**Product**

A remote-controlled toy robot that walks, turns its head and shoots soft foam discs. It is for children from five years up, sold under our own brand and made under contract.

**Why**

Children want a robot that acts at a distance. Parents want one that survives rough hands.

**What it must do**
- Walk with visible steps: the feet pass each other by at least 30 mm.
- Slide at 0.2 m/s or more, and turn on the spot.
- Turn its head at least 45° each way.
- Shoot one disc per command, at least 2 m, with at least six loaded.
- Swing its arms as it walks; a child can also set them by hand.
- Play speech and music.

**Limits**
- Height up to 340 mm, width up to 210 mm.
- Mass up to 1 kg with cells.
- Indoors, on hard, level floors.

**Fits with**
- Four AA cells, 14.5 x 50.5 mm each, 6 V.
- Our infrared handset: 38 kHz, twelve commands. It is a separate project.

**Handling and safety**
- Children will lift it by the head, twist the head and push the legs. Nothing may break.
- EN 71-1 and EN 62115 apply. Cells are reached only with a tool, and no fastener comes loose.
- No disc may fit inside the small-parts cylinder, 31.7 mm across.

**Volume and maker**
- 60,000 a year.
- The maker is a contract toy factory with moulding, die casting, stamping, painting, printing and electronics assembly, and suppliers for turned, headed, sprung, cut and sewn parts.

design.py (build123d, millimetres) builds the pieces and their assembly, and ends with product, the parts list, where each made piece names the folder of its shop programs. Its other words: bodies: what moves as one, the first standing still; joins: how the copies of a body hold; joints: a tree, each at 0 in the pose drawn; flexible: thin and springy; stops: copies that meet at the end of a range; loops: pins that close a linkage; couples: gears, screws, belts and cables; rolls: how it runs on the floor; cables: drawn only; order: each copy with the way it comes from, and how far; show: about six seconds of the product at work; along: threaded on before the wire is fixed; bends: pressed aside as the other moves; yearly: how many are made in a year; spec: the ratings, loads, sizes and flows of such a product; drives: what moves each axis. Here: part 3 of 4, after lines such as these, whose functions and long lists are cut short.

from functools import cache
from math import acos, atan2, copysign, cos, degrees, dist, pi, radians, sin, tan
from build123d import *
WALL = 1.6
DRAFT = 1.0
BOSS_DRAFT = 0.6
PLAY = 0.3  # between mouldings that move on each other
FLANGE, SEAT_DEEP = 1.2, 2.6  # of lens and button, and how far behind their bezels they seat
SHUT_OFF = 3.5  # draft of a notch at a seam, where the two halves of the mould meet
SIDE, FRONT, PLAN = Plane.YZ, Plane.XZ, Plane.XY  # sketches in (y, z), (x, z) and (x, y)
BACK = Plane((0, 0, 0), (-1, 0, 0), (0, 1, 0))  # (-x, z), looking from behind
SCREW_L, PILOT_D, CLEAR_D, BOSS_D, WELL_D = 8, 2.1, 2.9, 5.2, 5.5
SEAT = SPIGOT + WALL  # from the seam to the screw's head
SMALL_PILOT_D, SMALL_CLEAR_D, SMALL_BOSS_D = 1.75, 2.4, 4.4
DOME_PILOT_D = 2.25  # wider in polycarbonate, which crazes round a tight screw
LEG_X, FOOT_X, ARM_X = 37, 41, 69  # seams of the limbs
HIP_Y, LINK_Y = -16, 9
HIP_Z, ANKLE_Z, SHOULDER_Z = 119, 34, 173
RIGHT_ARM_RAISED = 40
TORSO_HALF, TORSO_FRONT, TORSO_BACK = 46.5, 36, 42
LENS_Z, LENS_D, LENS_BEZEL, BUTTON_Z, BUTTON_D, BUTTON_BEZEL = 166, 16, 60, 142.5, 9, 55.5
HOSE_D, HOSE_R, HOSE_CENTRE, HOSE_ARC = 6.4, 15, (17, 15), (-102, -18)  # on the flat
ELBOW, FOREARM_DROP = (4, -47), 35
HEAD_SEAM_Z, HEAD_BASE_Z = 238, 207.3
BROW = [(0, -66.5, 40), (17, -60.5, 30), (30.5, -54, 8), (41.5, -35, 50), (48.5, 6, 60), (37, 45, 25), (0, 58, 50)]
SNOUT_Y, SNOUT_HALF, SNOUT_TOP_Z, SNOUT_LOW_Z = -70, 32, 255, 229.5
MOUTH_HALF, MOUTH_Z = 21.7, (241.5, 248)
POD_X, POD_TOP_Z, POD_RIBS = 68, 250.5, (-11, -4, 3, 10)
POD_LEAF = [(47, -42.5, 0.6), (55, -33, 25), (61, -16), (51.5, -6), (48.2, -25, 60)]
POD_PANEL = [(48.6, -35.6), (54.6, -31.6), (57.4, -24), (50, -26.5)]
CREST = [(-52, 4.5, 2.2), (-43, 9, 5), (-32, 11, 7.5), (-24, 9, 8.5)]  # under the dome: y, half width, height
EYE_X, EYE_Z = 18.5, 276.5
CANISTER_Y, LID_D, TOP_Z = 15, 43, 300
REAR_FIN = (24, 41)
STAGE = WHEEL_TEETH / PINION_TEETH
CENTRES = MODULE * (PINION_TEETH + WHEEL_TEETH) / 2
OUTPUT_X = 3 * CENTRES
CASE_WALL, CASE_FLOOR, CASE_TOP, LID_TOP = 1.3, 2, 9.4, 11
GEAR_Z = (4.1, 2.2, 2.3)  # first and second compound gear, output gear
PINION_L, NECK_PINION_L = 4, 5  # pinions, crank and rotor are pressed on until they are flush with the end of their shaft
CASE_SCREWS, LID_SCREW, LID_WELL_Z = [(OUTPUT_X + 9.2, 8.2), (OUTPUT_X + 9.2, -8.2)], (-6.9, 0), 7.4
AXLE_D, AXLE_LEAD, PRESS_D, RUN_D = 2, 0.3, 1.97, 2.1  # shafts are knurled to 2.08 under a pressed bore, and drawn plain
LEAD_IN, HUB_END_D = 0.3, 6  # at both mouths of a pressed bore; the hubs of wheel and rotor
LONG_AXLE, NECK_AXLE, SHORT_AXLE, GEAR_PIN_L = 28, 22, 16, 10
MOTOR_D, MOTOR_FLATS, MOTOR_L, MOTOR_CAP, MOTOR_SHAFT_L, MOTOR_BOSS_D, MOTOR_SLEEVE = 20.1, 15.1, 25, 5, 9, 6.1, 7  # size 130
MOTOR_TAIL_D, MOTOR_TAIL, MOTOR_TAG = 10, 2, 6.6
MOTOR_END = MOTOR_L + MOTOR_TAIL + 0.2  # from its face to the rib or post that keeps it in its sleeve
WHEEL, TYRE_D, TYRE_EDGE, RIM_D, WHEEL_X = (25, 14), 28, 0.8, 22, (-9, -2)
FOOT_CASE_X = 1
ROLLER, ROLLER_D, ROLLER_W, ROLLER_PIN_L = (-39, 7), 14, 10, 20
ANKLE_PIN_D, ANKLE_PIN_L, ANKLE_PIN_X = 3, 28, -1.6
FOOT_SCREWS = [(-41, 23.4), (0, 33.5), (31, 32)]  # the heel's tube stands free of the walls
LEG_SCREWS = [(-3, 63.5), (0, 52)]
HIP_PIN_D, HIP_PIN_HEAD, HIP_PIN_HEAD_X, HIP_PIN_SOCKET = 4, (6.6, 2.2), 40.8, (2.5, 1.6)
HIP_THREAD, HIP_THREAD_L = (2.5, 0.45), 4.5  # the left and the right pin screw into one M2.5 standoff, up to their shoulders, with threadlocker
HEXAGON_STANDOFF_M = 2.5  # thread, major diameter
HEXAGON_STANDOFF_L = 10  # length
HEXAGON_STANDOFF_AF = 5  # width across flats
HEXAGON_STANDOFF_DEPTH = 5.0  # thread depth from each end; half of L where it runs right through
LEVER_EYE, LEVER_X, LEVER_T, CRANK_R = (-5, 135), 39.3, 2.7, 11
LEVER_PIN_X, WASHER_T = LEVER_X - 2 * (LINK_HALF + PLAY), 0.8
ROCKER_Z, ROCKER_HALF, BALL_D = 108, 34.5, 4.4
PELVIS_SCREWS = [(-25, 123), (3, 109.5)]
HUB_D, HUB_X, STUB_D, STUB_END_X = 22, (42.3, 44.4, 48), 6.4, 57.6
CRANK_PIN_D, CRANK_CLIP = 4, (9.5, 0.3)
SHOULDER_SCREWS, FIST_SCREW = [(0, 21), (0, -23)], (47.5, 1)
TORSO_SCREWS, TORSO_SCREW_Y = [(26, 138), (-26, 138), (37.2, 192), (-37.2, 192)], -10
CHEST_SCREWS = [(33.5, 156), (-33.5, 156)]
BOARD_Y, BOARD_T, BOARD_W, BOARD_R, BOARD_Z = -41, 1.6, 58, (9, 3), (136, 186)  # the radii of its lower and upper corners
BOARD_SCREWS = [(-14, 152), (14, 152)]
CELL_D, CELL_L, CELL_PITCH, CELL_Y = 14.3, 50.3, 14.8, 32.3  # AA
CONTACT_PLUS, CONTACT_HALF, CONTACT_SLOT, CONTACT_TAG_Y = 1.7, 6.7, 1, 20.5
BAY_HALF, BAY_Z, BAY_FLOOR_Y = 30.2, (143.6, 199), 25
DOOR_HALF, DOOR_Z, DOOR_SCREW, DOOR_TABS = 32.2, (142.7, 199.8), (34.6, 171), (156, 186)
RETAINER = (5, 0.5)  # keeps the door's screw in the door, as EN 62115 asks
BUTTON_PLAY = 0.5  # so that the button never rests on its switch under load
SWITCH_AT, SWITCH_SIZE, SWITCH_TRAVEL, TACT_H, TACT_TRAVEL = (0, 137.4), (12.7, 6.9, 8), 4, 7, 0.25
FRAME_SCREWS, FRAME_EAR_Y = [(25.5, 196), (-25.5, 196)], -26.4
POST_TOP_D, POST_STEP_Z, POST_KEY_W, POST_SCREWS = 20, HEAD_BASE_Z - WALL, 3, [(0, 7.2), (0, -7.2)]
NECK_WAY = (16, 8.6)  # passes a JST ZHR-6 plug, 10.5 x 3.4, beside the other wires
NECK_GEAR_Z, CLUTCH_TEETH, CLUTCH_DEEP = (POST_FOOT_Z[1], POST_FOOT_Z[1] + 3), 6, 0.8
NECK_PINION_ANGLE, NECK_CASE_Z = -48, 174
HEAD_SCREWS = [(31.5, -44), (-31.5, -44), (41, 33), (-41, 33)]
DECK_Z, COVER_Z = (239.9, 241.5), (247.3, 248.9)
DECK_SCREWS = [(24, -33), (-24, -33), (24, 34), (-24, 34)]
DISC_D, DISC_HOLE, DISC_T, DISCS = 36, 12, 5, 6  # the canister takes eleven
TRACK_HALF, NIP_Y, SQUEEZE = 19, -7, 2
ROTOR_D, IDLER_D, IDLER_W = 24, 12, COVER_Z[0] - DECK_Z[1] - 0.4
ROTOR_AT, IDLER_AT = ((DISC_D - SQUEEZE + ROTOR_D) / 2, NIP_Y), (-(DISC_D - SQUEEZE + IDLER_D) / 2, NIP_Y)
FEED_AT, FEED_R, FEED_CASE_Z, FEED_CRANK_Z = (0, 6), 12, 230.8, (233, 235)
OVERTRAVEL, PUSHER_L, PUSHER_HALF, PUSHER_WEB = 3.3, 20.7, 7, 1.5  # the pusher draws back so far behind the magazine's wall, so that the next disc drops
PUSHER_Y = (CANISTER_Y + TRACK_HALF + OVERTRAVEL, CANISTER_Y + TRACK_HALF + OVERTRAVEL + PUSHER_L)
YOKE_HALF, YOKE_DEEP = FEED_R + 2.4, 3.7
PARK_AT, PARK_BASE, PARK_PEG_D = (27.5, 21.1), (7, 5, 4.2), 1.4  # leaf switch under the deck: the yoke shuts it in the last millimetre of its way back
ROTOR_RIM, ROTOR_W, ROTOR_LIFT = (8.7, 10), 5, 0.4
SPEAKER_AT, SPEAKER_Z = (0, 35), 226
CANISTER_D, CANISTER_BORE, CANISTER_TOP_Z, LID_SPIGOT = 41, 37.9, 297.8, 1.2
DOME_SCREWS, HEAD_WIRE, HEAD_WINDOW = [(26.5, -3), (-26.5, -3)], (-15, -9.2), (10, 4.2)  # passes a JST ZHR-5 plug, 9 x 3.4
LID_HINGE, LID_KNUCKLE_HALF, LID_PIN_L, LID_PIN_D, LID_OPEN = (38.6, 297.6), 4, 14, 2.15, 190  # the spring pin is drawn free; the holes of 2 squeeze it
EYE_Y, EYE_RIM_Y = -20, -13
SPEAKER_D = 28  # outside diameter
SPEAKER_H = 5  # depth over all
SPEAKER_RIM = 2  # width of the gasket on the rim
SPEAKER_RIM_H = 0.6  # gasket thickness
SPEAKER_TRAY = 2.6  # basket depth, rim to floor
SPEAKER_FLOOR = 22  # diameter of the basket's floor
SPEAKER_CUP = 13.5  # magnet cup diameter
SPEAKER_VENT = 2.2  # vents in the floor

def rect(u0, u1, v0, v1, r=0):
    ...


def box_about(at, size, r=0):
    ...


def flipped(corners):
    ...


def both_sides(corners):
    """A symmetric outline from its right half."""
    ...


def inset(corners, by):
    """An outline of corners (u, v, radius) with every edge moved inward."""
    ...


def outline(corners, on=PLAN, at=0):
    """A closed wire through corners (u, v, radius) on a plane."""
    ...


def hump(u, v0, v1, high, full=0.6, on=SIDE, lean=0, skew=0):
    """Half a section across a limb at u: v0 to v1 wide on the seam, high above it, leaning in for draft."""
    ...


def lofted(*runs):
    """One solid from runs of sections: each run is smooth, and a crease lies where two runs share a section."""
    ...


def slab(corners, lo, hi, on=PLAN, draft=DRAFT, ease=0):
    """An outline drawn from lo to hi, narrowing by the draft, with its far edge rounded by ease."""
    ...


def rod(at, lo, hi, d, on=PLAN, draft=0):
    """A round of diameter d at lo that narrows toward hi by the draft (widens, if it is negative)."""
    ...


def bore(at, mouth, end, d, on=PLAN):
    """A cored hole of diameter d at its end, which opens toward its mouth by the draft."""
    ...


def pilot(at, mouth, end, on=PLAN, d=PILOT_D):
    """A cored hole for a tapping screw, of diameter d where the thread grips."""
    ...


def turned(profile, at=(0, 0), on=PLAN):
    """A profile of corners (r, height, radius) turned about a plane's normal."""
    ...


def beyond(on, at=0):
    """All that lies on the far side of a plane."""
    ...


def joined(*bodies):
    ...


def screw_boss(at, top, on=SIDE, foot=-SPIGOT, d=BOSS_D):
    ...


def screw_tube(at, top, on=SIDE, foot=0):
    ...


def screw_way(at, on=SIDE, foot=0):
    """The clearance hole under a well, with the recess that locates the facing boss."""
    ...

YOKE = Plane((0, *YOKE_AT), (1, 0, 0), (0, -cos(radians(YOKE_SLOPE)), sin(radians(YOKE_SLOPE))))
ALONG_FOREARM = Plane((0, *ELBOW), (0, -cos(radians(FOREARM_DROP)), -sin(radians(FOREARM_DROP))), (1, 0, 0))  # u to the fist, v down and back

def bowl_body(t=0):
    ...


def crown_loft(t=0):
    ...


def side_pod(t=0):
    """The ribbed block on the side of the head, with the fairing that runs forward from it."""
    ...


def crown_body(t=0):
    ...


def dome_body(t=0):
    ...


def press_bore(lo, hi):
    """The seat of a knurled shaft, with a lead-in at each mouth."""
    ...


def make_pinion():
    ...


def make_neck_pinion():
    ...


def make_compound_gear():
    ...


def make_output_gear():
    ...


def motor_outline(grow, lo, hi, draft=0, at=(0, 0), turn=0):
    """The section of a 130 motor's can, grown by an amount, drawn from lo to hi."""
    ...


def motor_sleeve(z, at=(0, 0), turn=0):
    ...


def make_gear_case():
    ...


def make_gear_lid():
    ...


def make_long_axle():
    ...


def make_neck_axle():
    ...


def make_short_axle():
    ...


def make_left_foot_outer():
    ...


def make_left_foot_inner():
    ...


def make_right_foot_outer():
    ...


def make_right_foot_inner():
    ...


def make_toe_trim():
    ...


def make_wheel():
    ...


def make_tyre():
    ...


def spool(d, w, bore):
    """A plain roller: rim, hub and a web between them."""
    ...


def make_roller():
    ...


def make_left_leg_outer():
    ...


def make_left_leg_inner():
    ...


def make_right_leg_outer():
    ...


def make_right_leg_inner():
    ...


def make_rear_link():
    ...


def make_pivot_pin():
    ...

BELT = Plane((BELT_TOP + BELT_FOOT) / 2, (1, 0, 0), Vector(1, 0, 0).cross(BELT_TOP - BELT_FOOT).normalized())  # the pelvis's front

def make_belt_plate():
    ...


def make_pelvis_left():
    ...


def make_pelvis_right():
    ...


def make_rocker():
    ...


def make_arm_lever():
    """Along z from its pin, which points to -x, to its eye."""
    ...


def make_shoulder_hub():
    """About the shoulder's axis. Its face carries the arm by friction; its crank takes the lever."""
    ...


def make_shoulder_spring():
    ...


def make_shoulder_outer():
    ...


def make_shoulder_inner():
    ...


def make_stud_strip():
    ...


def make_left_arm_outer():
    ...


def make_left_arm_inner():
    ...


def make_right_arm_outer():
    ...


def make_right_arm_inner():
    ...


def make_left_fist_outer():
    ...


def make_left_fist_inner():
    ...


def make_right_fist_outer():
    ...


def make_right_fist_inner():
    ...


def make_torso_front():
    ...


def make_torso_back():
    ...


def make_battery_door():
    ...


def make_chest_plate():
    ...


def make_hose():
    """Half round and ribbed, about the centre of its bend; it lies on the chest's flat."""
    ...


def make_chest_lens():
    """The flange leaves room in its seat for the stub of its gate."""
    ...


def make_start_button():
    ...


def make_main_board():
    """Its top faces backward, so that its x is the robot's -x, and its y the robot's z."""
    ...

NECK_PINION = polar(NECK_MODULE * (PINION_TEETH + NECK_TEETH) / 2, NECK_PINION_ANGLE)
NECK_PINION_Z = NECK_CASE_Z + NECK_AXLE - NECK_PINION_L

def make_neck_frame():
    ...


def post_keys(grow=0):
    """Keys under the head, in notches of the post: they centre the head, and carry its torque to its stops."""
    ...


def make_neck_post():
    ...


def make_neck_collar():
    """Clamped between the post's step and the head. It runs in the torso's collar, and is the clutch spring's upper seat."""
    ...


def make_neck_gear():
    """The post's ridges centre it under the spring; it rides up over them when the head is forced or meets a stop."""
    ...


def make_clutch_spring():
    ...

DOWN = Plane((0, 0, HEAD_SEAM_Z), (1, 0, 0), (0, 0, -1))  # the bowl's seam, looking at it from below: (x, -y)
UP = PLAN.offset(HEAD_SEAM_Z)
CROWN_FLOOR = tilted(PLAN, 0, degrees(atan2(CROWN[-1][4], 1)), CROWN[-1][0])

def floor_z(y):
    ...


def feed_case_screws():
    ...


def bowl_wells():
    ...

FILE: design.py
def make_head_bowl():
    lid_z, r = FEED_CASE_Z - LID_TOP, SPEAKER_D / 2
    inner = [screw_tube((x, -y), 32, DOWN) for x, y in HEAD_SCREWS] + [rod(at, lid_z, 200, SMALL_BOSS_D, draft=-BOSS_DRAFT) for at in feed_case_screws()]
    inner += [slab(rect(-27.6, -26.4, 11, 15), lid_z, 200, draft=-BOSS_DRAFT), turned([(r - 1.9, 200), (r + 0.6, 200), (r + 0.2, SPEAKER_Z), (r - 1.5, SPEAKER_Z)], SPEAKER_AT)]
    inner.append(rod(ROTOR_AT, DECK_Z[0] - MOTOR_END, 200, 3.2, draft=-DRAFT))  # under the rotor's motor
    posts = [rod(at, DECK_Z[0], 200, SMALL_BOSS_D, draft=-BOSS_DRAFT) for at in DECK_SCREWS]
    grille = [rod((SPEAKER_AT[0] + x, SPEAKER_AT[1] + y), 204, SPEAKER_Z - 2, 2.2) for x in (-6, -2, 2, 6) for y in (0.5, 4.5, 8.5)]
    with BuildPart() as bowl:
        add(bowl_body())
        add(beyond(DOWN), mode=Mode.SUBTRACT)
        add(bowl_body(WALL), mode=Mode.SUBTRACT)
        add([part & bowl_body(WALL / 2) for part in inner])
        add([post & bowl_body(WALL / 2).fuse(beyond(DOWN, 1)) for post in posts])
        add(post_keys())
        add([*bowl_wells(), *[screw_way((x, -y), DOWN) for x, y in HEAD_SCREWS], *grille], mode=Mode.SUBTRACT)
        add([slab(box_about((0, 0), NECK_WAY, 4), 204, 211, draft=0), *[rod(at, 204, 211, CLEAR_D) for at in POST_SCREWS]], mode=Mode.SUBTRACT)
        add([*[pilot(at, lid_z + 1, lid_z - 7, d=SMALL_PILOT_D) for at in feed_case_screws()], *[pilot(at, DECK_Z[0] + 1, 226, d=SMALL_PILOT_D) for at in DECK_SCREWS]], mode=Mode.SUBTRACT)
    return bowl.part


def mouth():
    low = MOUTH_HALF + (MOUTH_Z[1] - HEAD_SEAM_Z + 2) * tan(radians(SHUT_OFF))
    return slab([(-low, HEAD_SEAM_Z - 2), (low, HEAD_SEAM_Z - 2), (MOUTH_HALF, MOUTH_Z[1]), (-MOUTH_HALF, MOUTH_Z[1])], 55, 75, FRONT, 0)


def crown_trim():
    """The brow round the dome, the leaves and ribs of the pods, and the fins behind the dome, which run on down the back as ribs."""
    brow = crown_loft(-0.7) & slab(both_sides(BROW), 246, 285, draft=2) & beyond(CROWN_FLOOR, -1.5)
    ribs = [side_pod(-0.8) & slab(rect(57, 72, y, y + 3.5), HEAD_SEAM_Z - 1, 258) for y in POD_RIBS]
    x, y = REAR_FIN
    fin = slab(rect(x - 1.6, x + 1.6, y - 2, y + 9, 1.5), 268, 289, draft=1.5) & slab([(y - 4, 266), (y + 8, 266), (y + 4.6, 287.6, 4.4), (y - 4, 287.6)], x - 3, x + 3, SIDE, 0)
    tail = crown_loft(-1.8) & slab(rect(x - 1.3, x + 1.3, y + 4, y + 15.5, 1), 250, 284)
    sides = [crown_loft(-1.5) & slab(POD_LEAF, HEAD_SEAM_Z + 1, 262), crown_loft(-2.1) & slab(POD_PANEL, HEAD_SEAM_Z + 2, 262), *ribs, fin, tail]
    return [brow, *sides, *[part.mirror(SIDE) for part in sides]]


def crest(t=0):
    on, last = Plane(CROWN_FLOOR.origin, CROWN_FLOOR.y_dir, CROWN_FLOOR.z_dir).offset(-t / 2), len(CREST) - 1
    return lofted([hump(y + t * ((k == 0) - (k == last)), t - half, half - t, high - t / 2, 0.3, on, 25 * (k == 0)) for k, (y, half, high) in enumerate(CREST)])


def make_head_shell():
    with BuildPart() as shell:
        add(crown_body())
        for trim in (*crown_trim(), crest()):
            add(trim)
        add(beyond(UP), mode=Mode.SUBTRACT)
        add(crown_body(WALL), mode=Mode.SUBTRACT)
        add(crest(WALL), mode=Mode.SUBTRACT)
        add([screw_boss(at, 40, UP) & crown_body(WALL / 2) for at in HEAD_SCREWS])
        add([rod(at, floor_z(at[1]) - 2.6, 280, 6, draft=-DRAFT) & crown_body(WALL / 2) for at in DOME_SCREWS])
        add(rod((FEED_AT[0] - OUTPUT_X, FEED_AT[1]), FEED_CASE_Z + MOTOR_END, 280, 3, draft=-BOSS_DRAFT) & crown_body(WALL / 2))  # over the feed's motor
        add([mouth(), *[pilot(at, -2, 16, UP) for at in HEAD_SCREWS]], mode=Mode.SUBTRACT)
        add([rod((0, CANISTER_Y), 262, 284, CANISTER_D + 0.2), slab(box_about(HEAD_WIRE, HEAD_WINDOW, 0.8), 262, 280, draft=0), *[rod(at, 262, 280, CLEAR_D) for at in DOME_SCREWS]], mode=Mode.SUBTRACT)
        add(slab(rect(-5.05, 5.05, EYE_RIM_Y - WALL - 0.05, EYE_RIM_Y + 0.05), 262, 280, draft=0), mode=Mode.SUBTRACT)
    return shell.part


def hinge_core():
    return rod(LID_HINGE, -LID_PIN_L / 2 - 1, 60, AXLE_D, SIDE)


def make_dome():
    (y, z), half = LID_HINGE, LID_KNUCKLE_HALF + 0.2
    lug = [(y - 2.4, 284), (y + 2.55, 284), (y + 2.3, z + 2.3, 2.2), (y - 2.2, z + 2.3, 2.2)]
    wedge = slab(rect(half - 0.1, half + 3, 30, 46), 284, 302, draft=BOSS_DRAFT)
    with BuildPart() as dome:
        add(dome_body())
        add([slab(lug, -9, 9, SIDE, 0) & part for part in (wedge, wedge.mirror(SIDE))])
        add(dome_body(WALL), mode=Mode.SUBTRACT)
        add([rod(at, 268, 295, BOSS_D, draft=-BOSS_DRAFT) & dome_body(WALL / 2).fuse(beyond(CROWN_FLOOR, 0.5)) for at in DOME_SCREWS])
        add(beyond(CROWN_FLOOR), mode=Mode.SUBTRACT)
        add([rod((0, CANISTER_Y), 289, 299, CANISTER_D - 0.6), hinge_core(), *[pilot(at, floor_z(at[1]) - 1, floor_z(at[1]) + 9, d=DOME_PILOT_D) for at in DOME_SCREWS]], mode=Mode.SUBTRACT)
    return dome.part


def make_canister_lid():
    (y, z), r = LID_HINGE, LID_D / 2
    with BuildPart() as lid:
        add(turned([(0, TOP_Z - 1.5), (r - 4.8, TOP_Z - 2), (r - 4.7, CANISTER_TOP_Z - LID_SPIGOT), (r - 3.6, CANISTER_TOP_Z - LID_SPIGOT), (r - 3.5, CANISTER_TOP_Z), (r, CANISTER_TOP_Z), (r - 0.1, TOP_Z - 0.7, 0.5), (0, TOP_Z)], (0, CANISTER_Y)))
        add([rod(LID_HINGE, -LID_KNUCKLE_HALF, LID_KNUCKLE_HALF, 4.2, SIDE), slab(rect(-3.8, 3.8, y - 5, y), CANISTER_TOP_Z, z + 1.9)])
        add(slab(rect(-4, 4, CANISTER_Y - r - 2.5, CANISTER_Y - r + 2, 1.5), CANISTER_TOP_Z, CANISTER_TOP_Z + 1.2))  # for a finger nail
        add(hinge_core(), mode=Mode.SUBTRACT)
    return lid.part


FEED_NOTCH = [(-28, 16, 1), (-22.9, 15, 1), (-22.9, -3.2, 1), (-28, -4, 1)]  # clears the feed motor
ROTOR_NOTCH = [(27.6, NIP_Y - 6, 1), (25.2, NIP_Y - 3, 1), (25.2, NIP_Y + 3, 1), (27.6, NIP_Y + 6, 1)]  # clears the rotor's hub


def make_canister():
    z0, z1 = COVER_Z
    with BuildPart() as canister:
        add(slab([(-28, -37, 3), (-20, -50, 3), (20, -50, 3), (27.6, -37, 3), *ROTOR_NOTCH, (27.6, 38, 3), (-28, 38, 3), *FEED_NOTCH], z0, z1))
        add(rod((0, CANISTER_Y), z0 + 1, CANISTER_TOP_Z, CANISTER_D, draft=BOSS_DRAFT))
        add(rod((0, CANISTER_Y), z0 - 1, CANISTER_TOP_Z + 1, CANISTER_BORE, draft=BOSS_DRAFT), mode=Mode.SUBTRACT)
        add(rod(IDLER_AT, z0 + 1, z1 + 1.2, 4.4, draft=3))  # shuts the idler's pin in
        add([rod(IDLER_AT, z0 - 1, z1, AXLE_D + 0.05), *[rod(at, z0 - 1, z1 + 1, SMALL_CLEAR_D) for at in DECK_SCREWS]], mode=Mode.SUBTRACT)
    return canister.part


def make_launcher_deck():
    (z0, z1), top, lip, slot = DECK_Z, COVER_Z[0], MOUTH_HALF - 0.2, PUSHER_WEB + 0.2
    plan = [(-lip, SNOUT_Y + 0.9), (0, SNOUT_Y - 0.3, 150), (lip, SNOUT_Y + 0.9), (lip, -40, 2), (28, -37, 2), (28, NIP_Y - 14, 2), (40, NIP_Y - 13, 3), (40, NIP_Y + 13, 3), (33, NIP_Y + 17, 2), (33, 27, 2), (28, 30, 2), (28, 38, 3), (10, 42, 2), (10, 56, 2),
            (slot, 56), (slot, PUSHER_Y[0] - 2 * FEED_R - 0.4), (-slot, PUSHER_Y[0] - 2 * FEED_R - 0.4), (-slot, 56), (-10, 56, 2), (-10, 42, 2), (-28, 38, 3), *FEED_NOTCH, (-28, -37, 2), (-lip, -40, 2)]
    rail = lambda hand, y0, y1: lofted([outline(hand(rect(DISC_D / 2 + PLAY, TRACK_HALF + 1.5, y0, y1)), PLAN, z1 - 0.5), outline(hand(rect(TRACK_HALF, TRACK_HALF + 1.4, y0 + 0.1, y1 - 0.1)), PLAN, top)])
    rails = [rail(hand, *ends) for hand in (list, flipped) for ends in ((-62, NIP_Y - 9), (NIP_Y + 9, CANISTER_Y - 1))]  # they slope, and centre the disc as it drops
    ring = turned([(TRACK_HALF, z1 - 0.5), (TRACK_HALF + 1.5, z1 - 0.5), (TRACK_HALF + 1.4, top), (TRACK_HALF + 0.1, top)], (0, CANISTER_Y))
    with BuildPart() as deck:
        add(slab(plan, z0, z1))
        add([*rails, *[ring & slab(hand(rect(PUSHER_HALF + PLAY, 24, CANISTER_Y + 1, 40)), z0, top + 1) for hand in (list, flipped)]])
        add(slab([*plan[:3], (lip, SNOUT_Y + 2.5), (0, SNOUT_Y + 1.3, 150), (-lip, SNOUT_Y + 2.5)], z0, HEAD_SEAM_Z + 0.05))  # the lower lip of the mouth
        add([*[rod(at, z0 + 1, top, 4.8, draft=DRAFT) for at in DECK_SCREWS], rod(IDLER_AT, z0 + 1, z0 - 2.5, 4.4, draft=DRAFT)])
        add(motor_sleeve(z0, ROTOR_AT, 90))
        add([rod((PARK_AT[0] + s * PARK_BASE[0] / 4, PARK_AT[1] + 1.2), z0 + 1, z0 - 2.5, PARK_PEG_D, draft=BOSS_DRAFT) for s in (1, -1)])
        add([rod(ROTOR_AT, z0 - 1, z1 + 1, MOTOR_BOSS_D + 0.1), rod(IDLER_AT, z0 - 1.2, z1 + 1, AXLE_D + 0.04), *[bore(at, top + 1, z0 - 1, SMALL_CLEAR_D - 0.1) for at in DECK_SCREWS]], mode=Mode.SUBTRACT)
    return deck.part


def rotor_body():
    (r0, r1), hub, top = ROTOR_RIM, HUB_END_D / 2, DECK_Z[0] + MOTOR_SHAFT_L - DECK_Z[1] - ROTOR_LIFT
    return turned([(0, 0), (r1 + 0.8, 0), (r1 + 0.75, 1), (r1, 1), (r1 - 0.05, ROTOR_W - 1), (r0 + 0.05, ROTOR_W - 1), (r0, 1.4), (hub + 0.1, 1.4), (hub, top), (0, top)])


def make_rotor():
    with BuildPart() as rotor:
        add(rotor_body())
        add(press_bore(0, rotor_body().bounding_box().max.Z), mode=Mode.SUBTRACT)
    return rotor.part


def make_rotor_tyre():
    """Moulded over the rotor. It bonds to the rim and hooks over it, so that speed cannot lift it off."""
    r, lip = ROTOR_D / 2, ROTOR_RIM[0] - 1
    with BuildPart() as tyre:
        add(turned([(lip - 0.05, 1), (r + 0.02, 1), (r - 0.02, ROTOR_W, TYRE_EDGE / 2), (lip, ROTOR_W)]))
        add(rotor_body(), mode=Mode.SUBTRACT)
    return tyre.part


def make_idler():
    return spool(IDLER_D, IDLER_W, RUN_D + 0.1)


def make_pusher():
    """Drawn back. Its head rides on the deck, its web in the slot, and its yoke under it on the crank pin."""
    (y0, y1), (z0, z1), pin = PUSHER_Y, DECK_Z, FEED_AT[1] + FEED_R
    low, top = FEED_CRANK_Z[1] + 0.3, z1 + 4.5
    yoke = [(pin - YOKE_DEEP, low), (pin - 2.1, low), (pin - 2.1, z0 - 1.8), (pin + 2.1, z0 - 1.8), (pin + 2.1, low), (pin + YOKE_DEEP, low), (pin + YOKE_DEEP, z0 - 0.15), (pin - YOKE_DEEP, z0 - 0.15)]
    head = [(y0, z1 + 0.1), (y1, z1 + 0.1), (y1, top), (y0 + 1.2, top), (y0, top - 0.6)]  # the bevel slips under the second disc
    with BuildPart() as pusher:
        add([slab(head, 0, PUSHER_HALF, SIDE, BOSS_DRAFT), slab(rect(y0 + 0.1, y1 - 0.1, z0 - 1, z1 + 1), 0, PUSHER_WEB, SIDE, BOSS_DRAFT)])
        add([slab(rect(pin + 3, y1, z0 - 1.7, z0 - 0.2), 0, PUSHER_HALF, SIDE, BOSS_DRAFT), slab(yoke, 0, YOKE_HALF, SIDE, BOSS_DRAFT)])
        add(slab(rect(y0 + 1.6, y1 - 1.6, z1 + 1.5, z1 + 3), 0.9, PUSHER_HALF + 1, SIDE, -BOSS_DRAFT), mode=Mode.SUBTRACT)
        mirror(about=SIDE)
    return pusher.part


def make_feed_crank():
    z0, z1 = FEED_CRANK_Z
    with BuildPart() as crank:
        add(slab(rect(-2.8, 2.8, -2.8, FEED_R + 2.8, 2.7), z0, z1))
        add([rod((0, 0), z0, FEED_CASE_Z + 0.2, 4.8, draft=DRAFT), rod((0, FEED_R), z0 + 1, DECK_Z[0] - 2.1, 3.95)])
        add(press_bore(FEED_CASE_Z + 0.2, z1), mode=Mode.SUBTRACT)
    return crank.part


def make_disc():
    with BuildPart() as disc:
        with BuildSketch():
            Circle(DISC_D / 2)
            Circle(DISC_HOLE / 2, mode=Mode.SUBTRACT)
        extrude(amount=DISC_T)
    return disc.part


def carrier_body(t=0):
    low = floor_z(EYE_RIM_Y) + 0.1
    return slab(inset(both_sides([(24, low, 2), (24.5, EYE_Z + 5.5, 5), (8, EYE_Z + 5.5, 3), (5, EYE_Z + 9, 3)]), t), -EYE_RIM_Y - t, -EYE_Y - t, FRONT, 2)


def make_eye_carrier():
    eyes = [(s * EYE_X, EYE_Z) for s in (1, -1)]
    with BuildPart() as carrier:
        add([carrier_body(), *[rod(at, -EYE_Y - 1, 2.5 - EYE_Y, 8.4, FRONT, 5) for at in eyes]])
        add(slab(rect(-5, 5, floor_z(EYE_RIM_Y) - 4, floor_z(EYE_RIM_Y) + 1), -EYE_RIM_Y, WALL - EYE_RIM_Y, FRONT, 0))
        add(carrier_body(1.4), mode=Mode.SUBTRACT)
        add([*[rod(at, 15, 25, 5.1, FRONT) for at in eyes], rod((0, EYE_Z + 3), 15, 25, 4.4, FRONT)], mode=Mode.SUBTRACT)
    return carrier.part


# ======== Bought parts

def make_motor():
    with BuildPart() as motor:
        add([motor_outline(0, 0, MOTOR_CAP - MOTOR_L), motor_outline(-0.5, MOTOR_CAP - MOTOR_L, -MOTOR_L)])
        add([rod((0, 0), -1, 1.6, MOTOR_BOSS_D), rod((0, 0), 1 - MOTOR_L, -MOTOR_L - MOTOR_TAIL, MOTOR_TAIL_D)])
        with Locations(*[(s * MOTOR_TAG, 0, -MOTOR_L - 1.5) for s in (1, -1)]):
            Box(0.4, 2, 3)  # terminals
        add(rod((0, 0), -2.6, 2, AXLE_D + 0.04), mode=Mode.SUBTRACT)
    return motor.part


def make_capacitor():
    """On the motor's end cap, with a lead to each terminal."""
    x, z = MOTOR_TAG + 0.2, -MOTOR_L - 0.6
    with BuildPart() as capacitor:
        add(turned([(0, z + 0.5), (2, z + 0.5, 0.7), (2, z - 1.5, 0.7), (0, z - 1.5)], (5.6, -4.6)))
        add([slab(lead, z, z - 0.5, draft=0) for lead in (rect(x, x + 0.5, -4.6, 0.8), rect(-x - 0.5, 5, -5.9, -5.4), rect(-x - 0.5, -x, -5.9, 0.8))])
    return capacitor.part


def make_motor_shaft():
    with BuildPart() as shaft:
        add(rod((0, 0), -2.5, MOTOR_SHAFT_L, AXLE_D))
    return shaft.part


def tapping_screw(d, length, head, high):
    # the thread is drawn as a plain shank
    with BuildPart() as screw:
        add(turned([(0, -length), (0.1 * d, -length), (d / 2, 0.8 * d - length), (d / 2, 0), (head / 2, 0), (head / 2, 0.58 * high), (head / 3, high), (0, high)]))
        with Locations((0, 0, high)):
            Box(head / 2, 0.5, high, mode=Mode.SUBTRACT)
            Box(0.5, head / 2, high, mode=Mode.SUBTRACT)
    return screw.part


def dowel(d, length):
    with BuildPart() as pin:
        Cylinder(d / 2, length, align=(Align.CENTER, Align.CENTER, Align.MIN))
        chamfer(pin.edges().filter_by(GeomType.CIRCLE), 0.1 * d)
    return pin.part


def make_spring_pin():
    r = LID_PIN_D / 2
    with BuildPart() as pin:
        add(turned([(0.75, 0), (0.95, 0), (r, 0.7), (r, LID_PIN_L - 0.7), (0.95, LID_PIN_L), (0.75, LID_PIN_L)]))
    return pin.part


def make_screw_retainer():
    with BuildPart() as retainer:
        add(turned([(1.3, 0), (RETAINER[0] / 2, 0), (RETAINER[0] / 2, RETAINER[1]), (1.3, RETAINER[1])]))
    return retainer.part


def make_washer():
    with BuildPart() as washer:
        add(turned([(1.6, 0), (4.5, 0), (4.5, WASHER_T), (1.6, WASHER_T)]))
    return washer.part


def make_crank_clip():
    # its sprung teeth bite into the pin, and are drawn as a plain bore
    (d, t), bite = CRANK_CLIP, CRANK_PIN_D / 2 - 0.1
    with BuildPart() as clip:
        add(turned([(bite, 0), (d / 2, 0), (d / 2, t), (bite, t)]))
    return clip.part


def make_hexagon_standoff_standoff():
    up = (Align.CENTER, Align.CENTER, Align.MIN)
    with BuildPart() as standoff:
        Cylinder(0.59 * HEXAGON_STANDOFF_AF, HEXAGON_STANDOFF_L, align=up)
        chamfer(standoff.edges().filter_by(GeomType.CIRCLE), 0.08 * HEXAGON_STANDOFF_AF)  # turned ends, which cut the hexagon's corners
        with BuildSketch():
            RegularPolygon(HEXAGON_STANDOFF_AF / 2, 6, major_radius=False, rotation=30)
        extrude(amount=HEXAGON_STANDOFF_L, mode=Mode.INTERSECT)
        with Locations((0, 0, 0), (0, 0, HEXAGON_STANDOFF_L - HEXAGON_STANDOFF_DEPTH)):
            Cylinder(HEXAGON_STANDOFF_M / 2, HEXAGON_STANDOFF_DEPTH, align=up, mode=Mode.SUBTRACT)  # threads, at their major diameter
    return standoff.part

def park_leaves():
    """As the yoke holds them, shut. Free, the front leaf stands straight, 1.5 further forward at the yoke's corner, and the contacts lie 0.4 apart."""
    (x, y), half, corner = PARK_AT, PARK_BASE[0] / 2, (YOKE_HALF, FEED_AT[1] + FEED_R + YOKE_DEEP - 0.1)
    front, rear = [(x + half + 2.5, y - 1), (x - half, y - 1), corner, (12, corner[1] + 0.45)], [(x + half + 4.5, y), (x - half, y), (12.5, corner[1] + 0.85)]
    leaves = [slab([*line, *[(u, v + 0.2) for u, v in reversed(line)]], DECK_Z[0] - 0.8, DECK_Z[0] - 3.8, draft=0) for line in (front, rear)]
    return joined(leaves[0], rod((13.6, DECK_Z[0] - 2.3), -corner[1] - 0.3, -corner[1] - 0.78, 1, FRONT), leaves[1])


def make_park_switch_leaves():
    with BuildPart() as leaves:
        add(park_leaves())
    return leaves.part


def make_park_switch_base():
    with BuildPart() as base:
        add(slab(box_about(PARK_AT, PARK_BASE), DECK_Z[0], DECK_Z[0] - PARK_BASE[2], draft=0))
        add([park_leaves(), *[rod((PARK_AT[0] + s * PARK_BASE[0] / 4, PARK_AT[1] + 1.2), DECK_Z[0], DECK_Z[0] - PARK_BASE[2], PARK_PEG_D + 0.05) for s in (1, -1)]], mode=Mode.SUBTRACT)
    return base.part


def make_lamp():
    with BuildPart() as lamp:
        add(turned([(0, 0), (2.9, 0), (2.9, 1), (2.5, 1), (2.5, 8.6, 2.35), (0, 8.6)]))
        with Locations((-1.27, 0, -2), (1.27, 0, -2)):
            Box(0.5, 0.5, 4)
    return lamp.part


def make_receiver():
    with BuildPart() as receiver:
        with Locations((0, 0, -1.75)):
            Box(6, 7, 3.5)
        add(turned([(0, -1), (2, -1), (2, 2.2, 1.8), (0, 2.2)]))
        with Locations(*[(x, -5, -2.5) for x in (-2.54, 0, 2.54)]):
            Box(0.5, 4, 0.4)
    return receiver.part


def make_cell():
    r = CELL_D / 2
    with BuildPart() as cell:
        add(turned([(0, 0), (r - 0.4, 0), (r, 0.5), (r, CELL_L - 1.7), (r - 0.4, CELL_L - 1.2), (2.55, CELL_L - 1.2), (2.55, CELL_L), (0, CELL_L)]))
    return cell.part


def contact(poles):
    """A strip for the cells at poles, each (x, sign): a dimple for plus, a conical spring for minus, and a barb at each end. A single one has a solder tag, which passes through the bay's floor."""
    # the wire spring is 7 high when free, and is drawn as the cone that it fills under the cell
    ends, spring = (poles[0][0] - CONTACT_HALF, poles[-1][0] + CONTACT_HALF), BAY_Z[1] - BAY_Z[0] - CELL_L - CONTACT_PLUS
    with BuildPart() as strip_:
        add(slab(rect(*ends, BAY_FLOOR_Y - CELL_Y, 4.5), 0, 0.4, draft=0))
        add([slab(rect(x, x + 1, BAY_FLOOR_Y - CELL_Y, -2), 0, CONTACT_SLOT + 0.03, draft=0) for x in (ends[0], ends[1] - 1)])
        add([turned([(0, 0.2), (2.5, 0.2), (1.5, CONTACT_PLUS), (0, CONTACT_PLUS)] if sign > 0 else [(3.3, 0.2), (3.9, 0.2), (2.6, spring), (2, spring)], (x, 0)) for x, sign in poles])
        if len(poles) == 1:
            add(slab(rect(-1, 1, CONTACT_TAG_Y - CELL_Y, BAY_FLOOR_Y - CELL_Y + 1), 0.2, 0.6, draft=0))
    return strip_.part


def make_speaker_basket():
    a, b, g = SPEAKER_D / 2 - SPEAKER_RIM - 0.8, SPEAKER_FLOOR / 2, -SPEAKER_RIM_H
    with BuildPart() as basket:
        with BuildSketch(Plane.XZ):  # 0.5 mm sheet, pressed to a tray with a flat rim
            with BuildLine():
                Polyline((0, -SPEAKER_TRAY), (b, -SPEAKER_TRAY), (a, g), (SPEAKER_D / 2, g), (SPEAKER_D / 2, g - 0.5), (a + 0.5, g - 0.5), (b + 0.4, -SPEAKER_TRAY - 0.5), (0, -SPEAKER_TRAY - 0.5), close=True)
            make_face()
        revolve(axis=Axis.Z)
        with PolarLocations((SPEAKER_CUP + SPEAKER_FLOOR) / 4, 6):
            Cylinder(SPEAKER_VENT / 2, 100, mode=Mode.SUBTRACT)
        with Locations((0, 0, -SPEAKER_H)):
            Cylinder(SPEAKER_CUP / 2, SPEAKER_H - SPEAKER_TRAY, align=(Align.CENTER, Align.CENTER, Align.MIN))  # the magnet in its cup
        fillet(basket.edges().group_by(Axis.Z)[0], 0.5)
    return basket.part


def make_speaker_cone():
    a, g, c = SPEAKER_D / 2 - SPEAKER_RIM, -SPEAKER_RIM_H, SPEAKER_CUP * 0.36
    roll, low = 0.07 * SPEAKER_D, -SPEAKER_TRAY + 0.6
    with BuildPart() as cone:
        with BuildSketch(Plane.XZ):  # rim, roll, cone and dome: one curve drawn twice, 0.25 mm apart
            with BuildLine():
                for up in (0, 0.25):
                    Line((a - 0.02, g + up), (a - 0.8, g + up))
                    ThreePointArc((a - 0.8, g + up), (a - 0.8 - roll / 2, g + up + 0.1 * roll), (a - 0.8 - roll, g + up))
                    Line((a - 0.8 - roll, g + up), (c, low + up))
                    ThreePointArc((c, low + up), (c / 2, low + up + 0.19 * c), (0, low + up + 0.25 * c))
                Line((a - 0.02, g), (a - 0.02, g + 0.25))
                Line((0, low + 0.25 * c), (0, low + 0.25 * c + 0.25))
            make_face()
        revolve(axis=Axis.Z)
    return cone.part


def make_speaker_gasket():
    with BuildPart() as gasket:
        Cylinder(SPEAKER_D / 2, SPEAKER_RIM_H, align=(Align.CENTER, Align.CENTER, Align.MAX))
        Cylinder(SPEAKER_D / 2 - SPEAKER_RIM, SPEAKER_RIM_H, align=(Align.CENTER, Align.CENTER, Align.MAX), mode=Mode.SUBTRACT)
    return gasket.part


def make_speaker_terminals():
    wide = (SPEAKER_FLOOR - SPEAKER_CUP) / 2 - 0.6
    with BuildPart() as terminals:
        with Locations((0, -(SPEAKER_FLOOR + SPEAKER_CUP) / 4, -SPEAKER_TRAY - 0.5)):
            Box(SPEAKER_CUP * 0.38, wide, 0.6, align=(Align.CENTER, Align.CENTER, Align.MAX))
        with Locations((-SPEAKER_CUP * 0.1, -(SPEAKER_FLOOR + SPEAKER_CUP) / 4, -SPEAKER_TRAY - 1.1), (SPEAKER_CUP * 0.1, -(SPEAKER_FLOOR + SPEAKER_CUP) / 4, -SPEAKER_TRAY - 1.1)):
            Cylinder(min(wide, SPEAKER_CUP * 0.2) * 0.4, 0.2, align=(Align.CENTER, Align.CENTER, Align.MAX))  # solder
    return terminals.part


def make_switch_body():
    wide, high, deep = SWITCH_SIZE
    with BuildPart() as body:
        with Locations((0, 0, deep / 2)):
            Box(wide, high, deep)
        with Locations((0, 0, deep)):
            Box(4.2 + SWITCH_TRAVEL, 3.2, 2, mode=Mode.SUBTRACT)
        with Locations(*[(x, 0, -1.2) for x in (-4.7, 0, 4.7)]):
            Box(1.2, 0.4, 4)
    return body.part


def make_switch_lever():
    with BuildPart() as lever:
        with Locations((-SWITCH_TRAVEL / 2, 0, SWITCH_SIZE[2] - 0.95)):
            Box(4, 3, 4.95, align=(Align.CENTER, Align.CENTER, Align.MIN))
    return lever.part


def make_tact_body():
    with BuildPart() as body:
        with Locations((0, 0, 1.75)):
            Box(6, 6, 3.5)
        with Locations(*[(s * 3.15, k * 2.25, -1.1) for s in (1, -1) for k in (1, -1)]):
            Box(0.5, 0.7, 4.8)
        add(rod((0, 0), 2.7 - TACT_TRAVEL, 4, 3.7), mode=Mode.SUBTRACT)
    return body.part


def make_tact_button():
    with BuildPart() as button:
        add(rod((0, 0), 2.7, TACT_H, 3.5))
    return button.part


# ======== Where the copies stand

def standing(on, at, height, way=1):
    """On a plane at a point and a height, with z along the plane's normal, or against it."""
    return Location(Plane(on.from_local_coords((*at, height)), on.x_dir, on.z_dir * way))


def facing(origin, x_dir, z_dir):
    return Location(Plane(origin, x_dir, z_dir))


def xyz(place, x=0, y=0, z=0):
    return [round(v, 3) for v in (place * Pos(x, y, z)).position]


def normal(place, way=1):
    return [round(way * v) for v in Plane(place).z_dir]


HANDS = {"left": 1, "right": -1}
FOOT = {s: Pos(s * FOOT_X, 0, 0) for s in (1, -1)}
LEG = {s: Pos(s * LEG_X, 0, 0) for s in (1, -1)}
ARM = {s: Pos(s * ARM_X, 0, SHOULDER_Z) * Rot(-RIGHT_ARM_RAISED * (s < 0), 0, 0) for s in (1, -1)}
SHOULDER = {1: ARM[1], -1: ARM[-1] * Rot(0, 0, 180)}  # the shoulder shells are the same on both sides
HUB = {1: Pos(0, 0, SHOULDER_Z), -1: Pos(0, 0, SHOULDER_Z) * Rot(0, 180, 0)}
LEVER_TILT = -degrees(atan2(CRANK_R - LEVER_EYE[0], SHOULDER_Z - LEVER_EYE[1]))
LEVER = {s: Pos(s * LEVER_X, *LEVER_EYE) * Rot(LEVER_TILT, 0, 0) * Rot(0, 0, 90 - 90 * s) for s in (1, -1)}
GEARBOX = {"left foot": facing((FOOT_X + FOOT_CASE_X, WHEEL[0] - OUTPUT_X, WHEEL[1]), (0, 1, 0), (1, 0, 0)),
           "right foot": facing((-FOOT_X - FOOT_CASE_X, WHEEL[0] - OUTPUT_X, WHEEL[1]), (0, 1, 0), (-1, 0, 0)),
           "neck": facing((NECK_PINION[0] - OUTPUT_X, NECK_PINION[1], NECK_CASE_Z), (1, 0, 0), (0, 0, 1)),
           "feed": facing((FEED_AT[0] - OUTPUT_X, FEED_AT[1], FEED_CASE_Z), (1, 0, 0), (0, 0, -1))}
ROTOR_MOTOR = Pos(*ROTOR_AT, DECK_Z[0]) * Rot(0, 0, 90)
BOARD = facing((0, BOARD_Y - BOARD_T, 0), (-1, 0, 0), (0, 1, 0))
SWITCH = facing((SWITCH_AT[0], TORSO_BACK - WALL - SWITCH_SIZE[2], SWITCH_AT[1]), (1, 0, 0), (0, 1, 0))
START_SWITCH = standing(FRONT, (0, BUTTON_Z), BOARD_T - BOARD_Y)
CELL_X = [CELL_PITCH * (k - 1.5) for k in range(4)]
ON_BAY_FLOOR, ON_BAY_ROOF = Pos(0, CELL_Y, BAY_Z[0]), Pos(0, CELL_Y, BAY_Z[1]) * Rot(0, 180, 0)
EYES = [standing(FRONT, (s * EYE_X, EYE_Z), -EYE_Y - 2.4) for s in (1, -1)]
RECEIVER = standing(FRONT, (0, EYE_Z + 3), -EYE_Y - 1.4)
SPEAKER = standing(PLAN, SPEAKER_AT, SPEAKER_Z, -1) * Rot(0, 0, 90)


def along_x(s, at, x, way=1):
    """At (y, z) and x on the side s, with z outward, or inward."""
    return standing(SIDE, at, s * x, s * way)


def shell_screws():
    """The 2.6 x 8 screws, by what they close."""
    screws = {}
    for hand, s in HANDS.items():
        screws[f"{hand} foot"] = [along_x(s, at, FOOT_X - SEAT, -1) for at in FOOT_SCREWS]
        screws[f"{hand} leg"] = [along_x(s, at, LEG_X - SEAT, -1) for at in LEG_SCREWS]
        screws[f"{hand} lever"] = [along_x(s, LEVER_EYE, LEVER_PIN_X - WASHER_T, -1)]
        screws[f"{hand} hub"] = [along_x(s, (0, SHOULDER_Z), STUB_END_X + WASHER_T)]
        screws[f"{hand} shoulder"] = [ARM[s] * along_x(s, at, -SEAT, -1) for at in SHOULDER_SCREWS]
        screws[f"{hand} elbow"] = [ARM[s] * along_x(s, ELBOW, -SEAT, -1)]
        screws[f"{hand} fist"] = [ARM[s] * standing(ALONG_FOREARM, FIST_SCREW, -s * SEAT, -s)]
    return screws | {
        "pelvis": [along_x(1, at, SEAT) for at in PELVIS_SCREWS],
        "torso": [standing(BACK, at, TORSO_SCREW_Y + SEAT) for at in TORSO_SCREWS],
        "chest": [standing(FRONT, at, TORSO_FRONT - WALL, -1) for at in CHEST_SCREWS],
        "board": [standing(FRONT, at, -BOARD_Y, -1) for at in BOARD_SCREWS],
        "door": [standing(FRONT, DOOR_SCREW, -TORSO_BACK, -1)],
        "frame": [standing(FRONT, at, -FRAME_EAR_Y - WALL, -1) for at in FRAME_SCREWS],
        "post": [standing(PLAN, at, HEAD_BASE_Z + WALL) for at in POST_SCREWS],
        "head": [standing(UP, at, -SEAT, -1) for at in HEAD_SCREWS],
        "dome": [standing(PLAN, at, floor_z(at[1]) - 2.6, -1) for at in DOME_SCREWS]}


SCREWS = shell_screws()
LONG_SCREWS = {box: [place * standing(PLAN, at, 0, -1) for at in CASE_SCREWS] for box, place in GEARBOX.items()} | {"deck": [standing(PLAN, at, COVER_Z[1]) for at in DECK_SCREWS]}


if __name__ == "__main__":
    boxes, sides = list(GEARBOX.values()), (1, -1)
    case, lid, pinion, compound, output = make_gear_case(), make_gear_lid(), make_pinion(), make_compound_gear(), make_output_gear()
    motor, shaft, capacitor, long_axle, lamp, cell, disc, hose = make_motor(), make_motor_shaft(), make_capacitor(), make_long_axle(), make_lamp(), make_cell(), make_disc(), make_hose()
    toe, wheel, tyre, roller, link, pivot, lever = make_toe_trim(), make_wheel(), make_tyre(), make_roller(), make_rear_link(), make_pivot_pin(), make_arm_lever()
    hub, spring, washer, studs, shoulder_in, shoulder_out = make_shoulder_hub(), make_shoulder_spring(), make_washer(), make_stud_strip(), make_shoulder_inner(), make_shoulder_outer()
    screw, long_screw, lid_screw = tapping_screw(2.6, SCREW_L, 4.9, 2.1), tapping_screw(2.2, 16, 4.2, 1.8), tapping_screw(2.2, 6.5, 4.2, 1.8)
    gear_pin, ankle_pin, roller_pin = dowel(AXLE_D, GEAR_PIN_L), dowel(ANKLE_PIN_D, ANKLE_PIN_L), dowel(AXLE_D, ROLLER_PIN_L)
    coupling, clip = make_hexagon_standoff_standoff(), make_crank_clip()
    bridge = contact([(-CELL_PITCH / 2, 1), (CELL_PITCH / 2, -1)])
    assembly = Compound(children=[
        Location() * make_torso_front(),  # Torso front-1
        Location() * make_torso_back(),  # Torso back-1
        Location() * make_chest_plate(),  # Chest plate-1
        *[standing(YOKE, (s * HOSE_CENTRE[0], HOSE_CENTRE[1]), 0) * Rot(0, 0, s * (sum(HOSE_ARC) / 2 + 90) - 90) * hose for s in sides],  # Hose
        standing(FRONT, (0, LENS_Z), LENS_BEZEL - SEAT_DEEP) * make_chest_lens(),  # Chest lens-1
        standing(FRONT, (0, BUTTON_Z), BUTTON_BEZEL - SEAT_DEEP - BUTTON_PLAY) * make_start_button(),  # Start button-1
        BOARD * make_main_board(),  # Main board-1
        START_SWITCH * make_tact_body(),  # Start switch body-1
        START_SWITCH * make_tact_button(),  # Start switch button-1
        standing(FRONT, (0, LENS_Z), BOARD_T - BOARD_Y) * lamp,  # Chest lamp-1
        SWITCH * make_switch_body(),  # Main switch body-1
        SWITCH * make_switch_lever(),  # Main switch lever-1
        Location() * make_battery_door(),  # Battery door-1
        standing(FRONT, DOOR_SCREW, WALL - TORSO_BACK + 0.1) * make_screw_retainer(),  # Screw retainer-1
        *[(ON_BAY_ROOF * Pos(-x, 0, CONTACT_PLUS + CELL_L) if k % 2 else ON_BAY_FLOOR * Pos(x, 0, CONTACT_PLUS + CELL_L)) * Rot(180, 0, 0) * cell for k, x in enumerate(CELL_X)],  # Cell
        *[place * bridge for place in (ON_BAY_ROOF * Pos(CELL_PITCH, 0, 0), ON_BAY_ROOF * Pos(-CELL_PITCH, 0, 0))],  # Bridge contact
        ON_BAY_FLOOR * contact([(-CELL_PITCH / 2, -1), (CELL_PITCH / 2, 1)]),  # Middle contact-1
        ON_BAY_FLOOR * Pos(CELL_X[0], 0, 0) * contact([(0, 1)]),  # Plus contact-1
        ON_BAY_FLOOR * Pos(CELL_X[3], 0, 0) * contact([(0, -1)]),  # Minus contact-1
        Location() * make_pelvis_left(),  # Pelvis left-1
        Location() * make_pelvis_right(),  # Pelvis right-1
        Location(BELT) * make_belt_plate(),  # Belt plate-1
        Pos(0, HIP_Y, ROCKER_Z) * make_rocker(),  # Rocker-1
        *[along_x(s, (y, HIP_Z), HIP_PIN_HEAD_X) * pivot for s in sides for y in (HIP_Y, LINK_Y)],  # Pivot pin
        *[along_x(1, (y, HIP_Z), -HEXAGON_STANDOFF_L / 2) * coupling for y in (HIP_Y, LINK_Y)],  # Hip coupling
        LEG[1] * make_left_leg_outer(),  # Left leg outer-1
        LEG[1] * make_left_leg_inner(),  # Left leg inner-1
        LEG[-1] * make_right_leg_outer(),  # Right leg outer-1
        LEG[-1] * make_right_leg_inner(),  # Right leg inner-1
        *[LEG[s] * link for s in sides],  # Rear link
        *[LEVER[s] * lever for s in sides],  # Arm lever
        FOOT[1] * make_left_foot_outer(),  # Left foot outer-1
        FOOT[1] * make_left_foot_inner(),  # Left foot inner-1
        FOOT[-1] * make_right_foot_outer(),  # Right foot outer-1
        FOOT[-1] * make_right_foot_inner(),  # Right foot inner-1
        *[FOOT[s] * toe for s in sides],  # Toe trim
        *[along_x(s, (y, ANKLE_Z), FOOT_X + ANKLE_PIN_X - ANKLE_PIN_L / 2) * ankle_pin for s in sides for y in (HIP_Y, LINK_Y)],  # Ankle pin
        *[along_x(s, WHEEL, FOOT_X + WHEEL_X[1], -1) * wheel for s in sides],  # Wheel
        *[along_x(s, WHEEL, FOOT_X + WHEEL_X[1] - 1, -1) * tyre for s in sides],  # Tyre
        *[along_x(s, ROLLER, FOOT_X) * roller for s in sides],  # Roller
        *[along_x(s, ROLLER, FOOT_X - ROLLER_PIN_L / 2) * roller_pin for s in sides],  # Roller pin
        *[box * case for box in boxes],  # Gear case
        *[box * lid for box in boxes],  # Gear lid
        *[place * motor for place in (*boxes, ROTOR_MOTOR)],  # Motor
        *[place * shaft for place in (*boxes, ROTOR_MOTOR)],  # Motor shaft
        *[place * capacitor for place in (*boxes, ROTOR_MOTOR)],  # Motor capacitor
        *[box * Pos(0, 0, MOTOR_SHAFT_L - PINION_L) * pinion for box in boxes],  # Pinion
        Pos(*NECK_PINION, NECK_PINION_Z) * Rot(0, 0, NECK_PINION_ANGLE + 180) * make_neck_pinion(),  # Neck pinion-1
        *[box * Pos((k + 1) * CENTRES, 0, GEAR_Z[k]) * compound for box in boxes for k in (0, 1)],  # Compound gear
        *[box * Pos(k * CENTRES, 0, 1) * gear_pin for box in boxes for k in (1, 2)],  # Gear pin
        *[box * Pos(OUTPUT_X, 0, GEAR_Z[2]) * output for box in boxes],  # Output gear
        *[box * Pos(OUTPUT_X, 0, LID_TOP - LONG_AXLE) * long_axle for box in boxes[:2]],  # Long axle
        Pos(*NECK_PINION, NECK_CASE_Z) * make_neck_axle(),  # Neck axle-1
        Pos(*FEED_AT, FEED_CRANK_Z[1] - SHORT_AXLE) * make_short_axle(),  # Short axle-1
        *[box * Pos(*LID_SCREW, LID_WELL_Z + WALL) * lid_screw for box in boxes],  # Lid screw
        *[HUB[s] * hub for s in sides],  # Shoulder hub
        *[along_x(s, (CRANK_R, SHOULDER_Z), LEVER_X - PLAY, -1) * clip for s in sides],  # Crank clip
        *[along_x(s, (0, SHOULDER_Z), HUB_X[2] + WALL) * spring for s in sides],  # Shoulder spring
        *[along_x(s, (0, SHOULDER_Z), STUB_END_X) * washer for s in sides],  # Shoulder washer
        *[along_x(s, LEVER_EYE, LEVER_PIN_X, -1) * washer for s in sides],  # Lever washer
        *[SHOULDER[s] * shoulder_in for s in sides],  # Shoulder inner
        *[SHOULDER[s] * shoulder_out for s in sides],  # Shoulder outer
        *[SHOULDER[s] * studs for s in sides],  # Stud strip
        ARM[1] * make_left_arm_outer(),  # Left arm outer-1
        ARM[1] * make_left_arm_inner(),  # Left arm inner-1
        ARM[-1] * make_right_arm_outer(),  # Right arm outer-1
        ARM[-1] * make_right_arm_inner(),  # Right arm inner-1
        ARM[1] * make_left_fist_outer(),  # Left fist outer-1
        ARM[1] * make_left_fist_inner(),  # Left fist inner-1
        ARM[-1] * make_right_fist_outer(),  # Right fist outer-1
        ARM[-1] * make_right_fist_inner(),  # Right fist inner-1
        Location() * make_neck_frame(),  # Neck frame-1
        Location() * make_neck_post(),  # Neck post-1
        Location() * make_neck_gear(),  # Neck gear-1
        Pos(0, 0, NECK_GEAR_Z[1]) * make_clutch_spring(),  # Clutch spring-1
        Location() * make_neck_collar(),  # Neck collar-1
        Location() * make_head_bowl(),  # Head bowl-1
        Location() * make_head_shell(),  # Head shell-1
        Location() * make_dome(),  # Dome-1
        Location() * make_canister(),  # Canister-1
        Location() * make_canister_lid(),  # Canister lid-1
        along_x(1, LID_HINGE, -LID_PIN_L / 2) * make_spring_pin(),  # Hinge pin-1
        Location() * make_eye_carrier(),  # Eye carrier-1
        *[eye * lamp for eye in EYES],  # Eye lamp
        RECEIVER * make_receiver(),  # Infrared receiver-1
        SPEAKER * make_speaker_basket(),  # Speaker basket-1
        SPEAKER * make_speaker_cone(),  # Speaker cone-1
        SPEAKER * make_speaker_gasket(),  # Speaker gasket-1
        SPEAKER * make_speaker_terminals(),  # Speaker terminals-1
        Location() * make_launcher_deck(),  # Launcher deck-1
        Pos(*ROTOR_AT, DECK_Z[1] + ROTOR_LIFT) * make_rotor(),  # Rotor-1
        Pos(*ROTOR_AT, DECK_Z[1] + ROTOR_LIFT) * make_rotor_tyre(),  # Rotor tyre-1
        Pos(*IDLER_AT, (DECK_Z[1] + COVER_Z[0]) / 2) * make_idler(),  # Idler-1
        Pos(*IDLER_AT, DECK_Z[0] - 1.2) * gear_pin,  # Gear pin-9
        Location() * make_pusher(),  # Pusher-1
        Pos(*FEED_AT, 0) * make_feed_crank(),  # Feed crank-1
        Location() * make_park_switch_base(),  # Park switch base-1
        Location() * make_park_switch_leaves(),  # Park switch leaves-1
        *[Pos(0, CANISTER_Y, DECK_Z[1] + k * DISC_T) * disc for k in range(DISCS)],  # Disc
        *[place * screw for places in SCREWS.values() for place in places],  # Screw
        *[place * long_screw for places in LONG_SCREWS.values() for place in places],  # Long screw
    ])


# ======== The product

def numbered(name, groups):
    """The names of the copies in each group."""
    numbers = iter(range(1, 100))
    return {group: [f"{name}-{next(numbers)}" for _ in places] for group, places in groups.items()}


def made(names, material, finish):
    return {name: {"folder": name.lower().replace(" ", "_"), "material": material, "finish": finish} for name in names}


def thread(male, start, end):
    return {"male": male, "d": HIP_THREAD[0], "pitch": HIP_THREAD[1], "from": [0, 0, start], "to": [0, 0, end]}


def halves(limb):
    return [f"{hand} {limb} {side}" for hand in ("Left", "Right") for side in ("outer", "inner")]


def put(copies, way=None, travel=30):
    return {"put": [copies] if isinstance(copies, str) else copies} | ({"from": list(way), "travel": travel} if way else {})


def hinge(name, on, moves, at, axis, **more):
    return {"name": name, "type": "hinge", "on": on, "moves": moves, "at": list(at), "axis": list(axis), **more}


def cable(d, colour, *runs):
    """Runs of (body, points); each point takes its direction from its neighbours."""
    stops = [(body, Vector(*point)) for body, *points in runs for point in points]
    way = lambda k: (stops[min(k + 1, len(stops) - 1)][1] - stops[max(k - 1, 0)][1]).normalized()
    return {"d": d, "finish": f"{colour} plastic", "through": [[body, [round(v, 2) for v in point], [round(v, 2) for v in way(k)]] for k, (body, point) in enumerate(stops)]}


S, L = numbered("Screw", SCREWS), numbered("Long screw", LONG_SCREWS)
X, Y, Z = (1, 0, 0), (0, 1, 0), (0, 0, 1)
FORE, UNDER = (0, -1, 0), (0, 0, -1)
SILVER, MOTOR, LOUDSPEAKER = "silver paint", "small brushed DC motor 130, 6 V, 12500 rpm, knurled shaft", "small loudspeaker 28 x 5, 8 ohm, 0.5 W"
MAIN_SWITCH, TACT_SWITCH = "slide switch SPDT, 12.7 x 6.9, 4 mm travel, lever 4", "tactile switch 6 x 6 x 7, through-hole, 1.6 N"
PARK_SWITCH = "leaf switch SPST, normally open, leaves 12 x 3, contact gap 0.4, 0.5 A 30 V"
MOTOR_NM, MOTOR_STALL_NM, MOTOR_RPM, MESH_EFFICIENCY = 0.0007, 0.0036, 10000, 0.9
MOTOR_IDLE_A, MOTOR_STALL_A, SENSE_VOLTS, SENSE_OHMS = 0.1, 1, 0.2, 0.3  # the bridges limit the current of the geared motors, which spares the teeth
LIMITED_NM = MOTOR_STALL_NM * (SENSE_VOLTS / SENSE_OHMS - MOTOR_IDLE_A) / (MOTOR_STALL_A - MOTOR_IDLE_A)
CLUTCH_NM = 0.1
DISC_FLIGHT, STACK_ROOM = 130, round(CANISTER_TOP_Z - LID_SPIGOT - DECK_Z[1] - DISCS * DISC_T, 1)
ROCKER_LEAN = round((HIP_Z - ROCKER_Z) / ROCKER_HALF, 3)  # in the leg's socket, the rocker's ball draws inward as it sinks
bodies, joints, couples, loops, stops, joins, groups = {"torso": []}, [], [], [], [], [], []


def gearbox(box, host, output, axle_name, *then):
    """Bodies, joints, couples and joins of one gearbox, and the steps that build it; output is the joint of its last gear."""
    n, place = list(GEARBOX).index(box) + 1, GEARBOX[box]
    first, second, up, down = f"Compound gear-{2 * n - 1}", f"Compound gear-{2 * n}", normal(place), normal(place, -1)
    pins = [f"Gear pin-{2 * n - 1}", f"Gear pin-{2 * n}"]
    bodies.setdefault(host, []).extend([f"Gear case-{n}", f"Gear lid-{n}", f"Motor-{n}", f"Motor capacitor-{n}", f"Lid screw-{n}", *pins, *L[box]])
    bodies.setdefault(output, []).extend([f"Output gear-{n}", axle_name])
    joints.append(hinge(output, host, output, xyz(place, OUTPUT_X), up))
    drive, driver = output, f"Output gear-{n}"
    for k, name, copies in ((2, f"{box} second gear", [second]), (1, f"{box} first gear", [first]), (0, f"{box} motor", [f"Pinion-{n}", f"Motor shaft-{n}"])):
        bodies[name] = copies
        joints.append(hinge(name, host, name, xyz(place, k * CENTRES), up))
        couples.append({"follows": name, "drive": drive, "ratio": -STAGE, "between": [copies[0], driver]})
        drive, driver = name, copies[0]
    joins.extend([[f"Motor-{n}", f"Gear case-{n}", "press"], [f"Pinion-{n}", f"Motor shaft-{n}", "press"], [f"Output gear-{n}", axle_name, "press"],
                  [f"Motor capacitor-{n}", f"Motor-{n}", "solder"]])
    groups.append({"group": f"{box} gearbox", "steps": [
        put(f"Gear case-{n}"), put([f"Motor-{n}", f"Motor shaft-{n}"], down, 20), put(f"Motor capacitor-{n}", down), put(f"Pinion-{n}", up), put(f"Output gear-{n}", up),
        put(axle_name, up if box == "neck" else down, 35), put(pins, up), put(second, up), put(first, up), put(f"Gear lid-{n}", up), put(f"Lid screw-{n}", up), *then]})
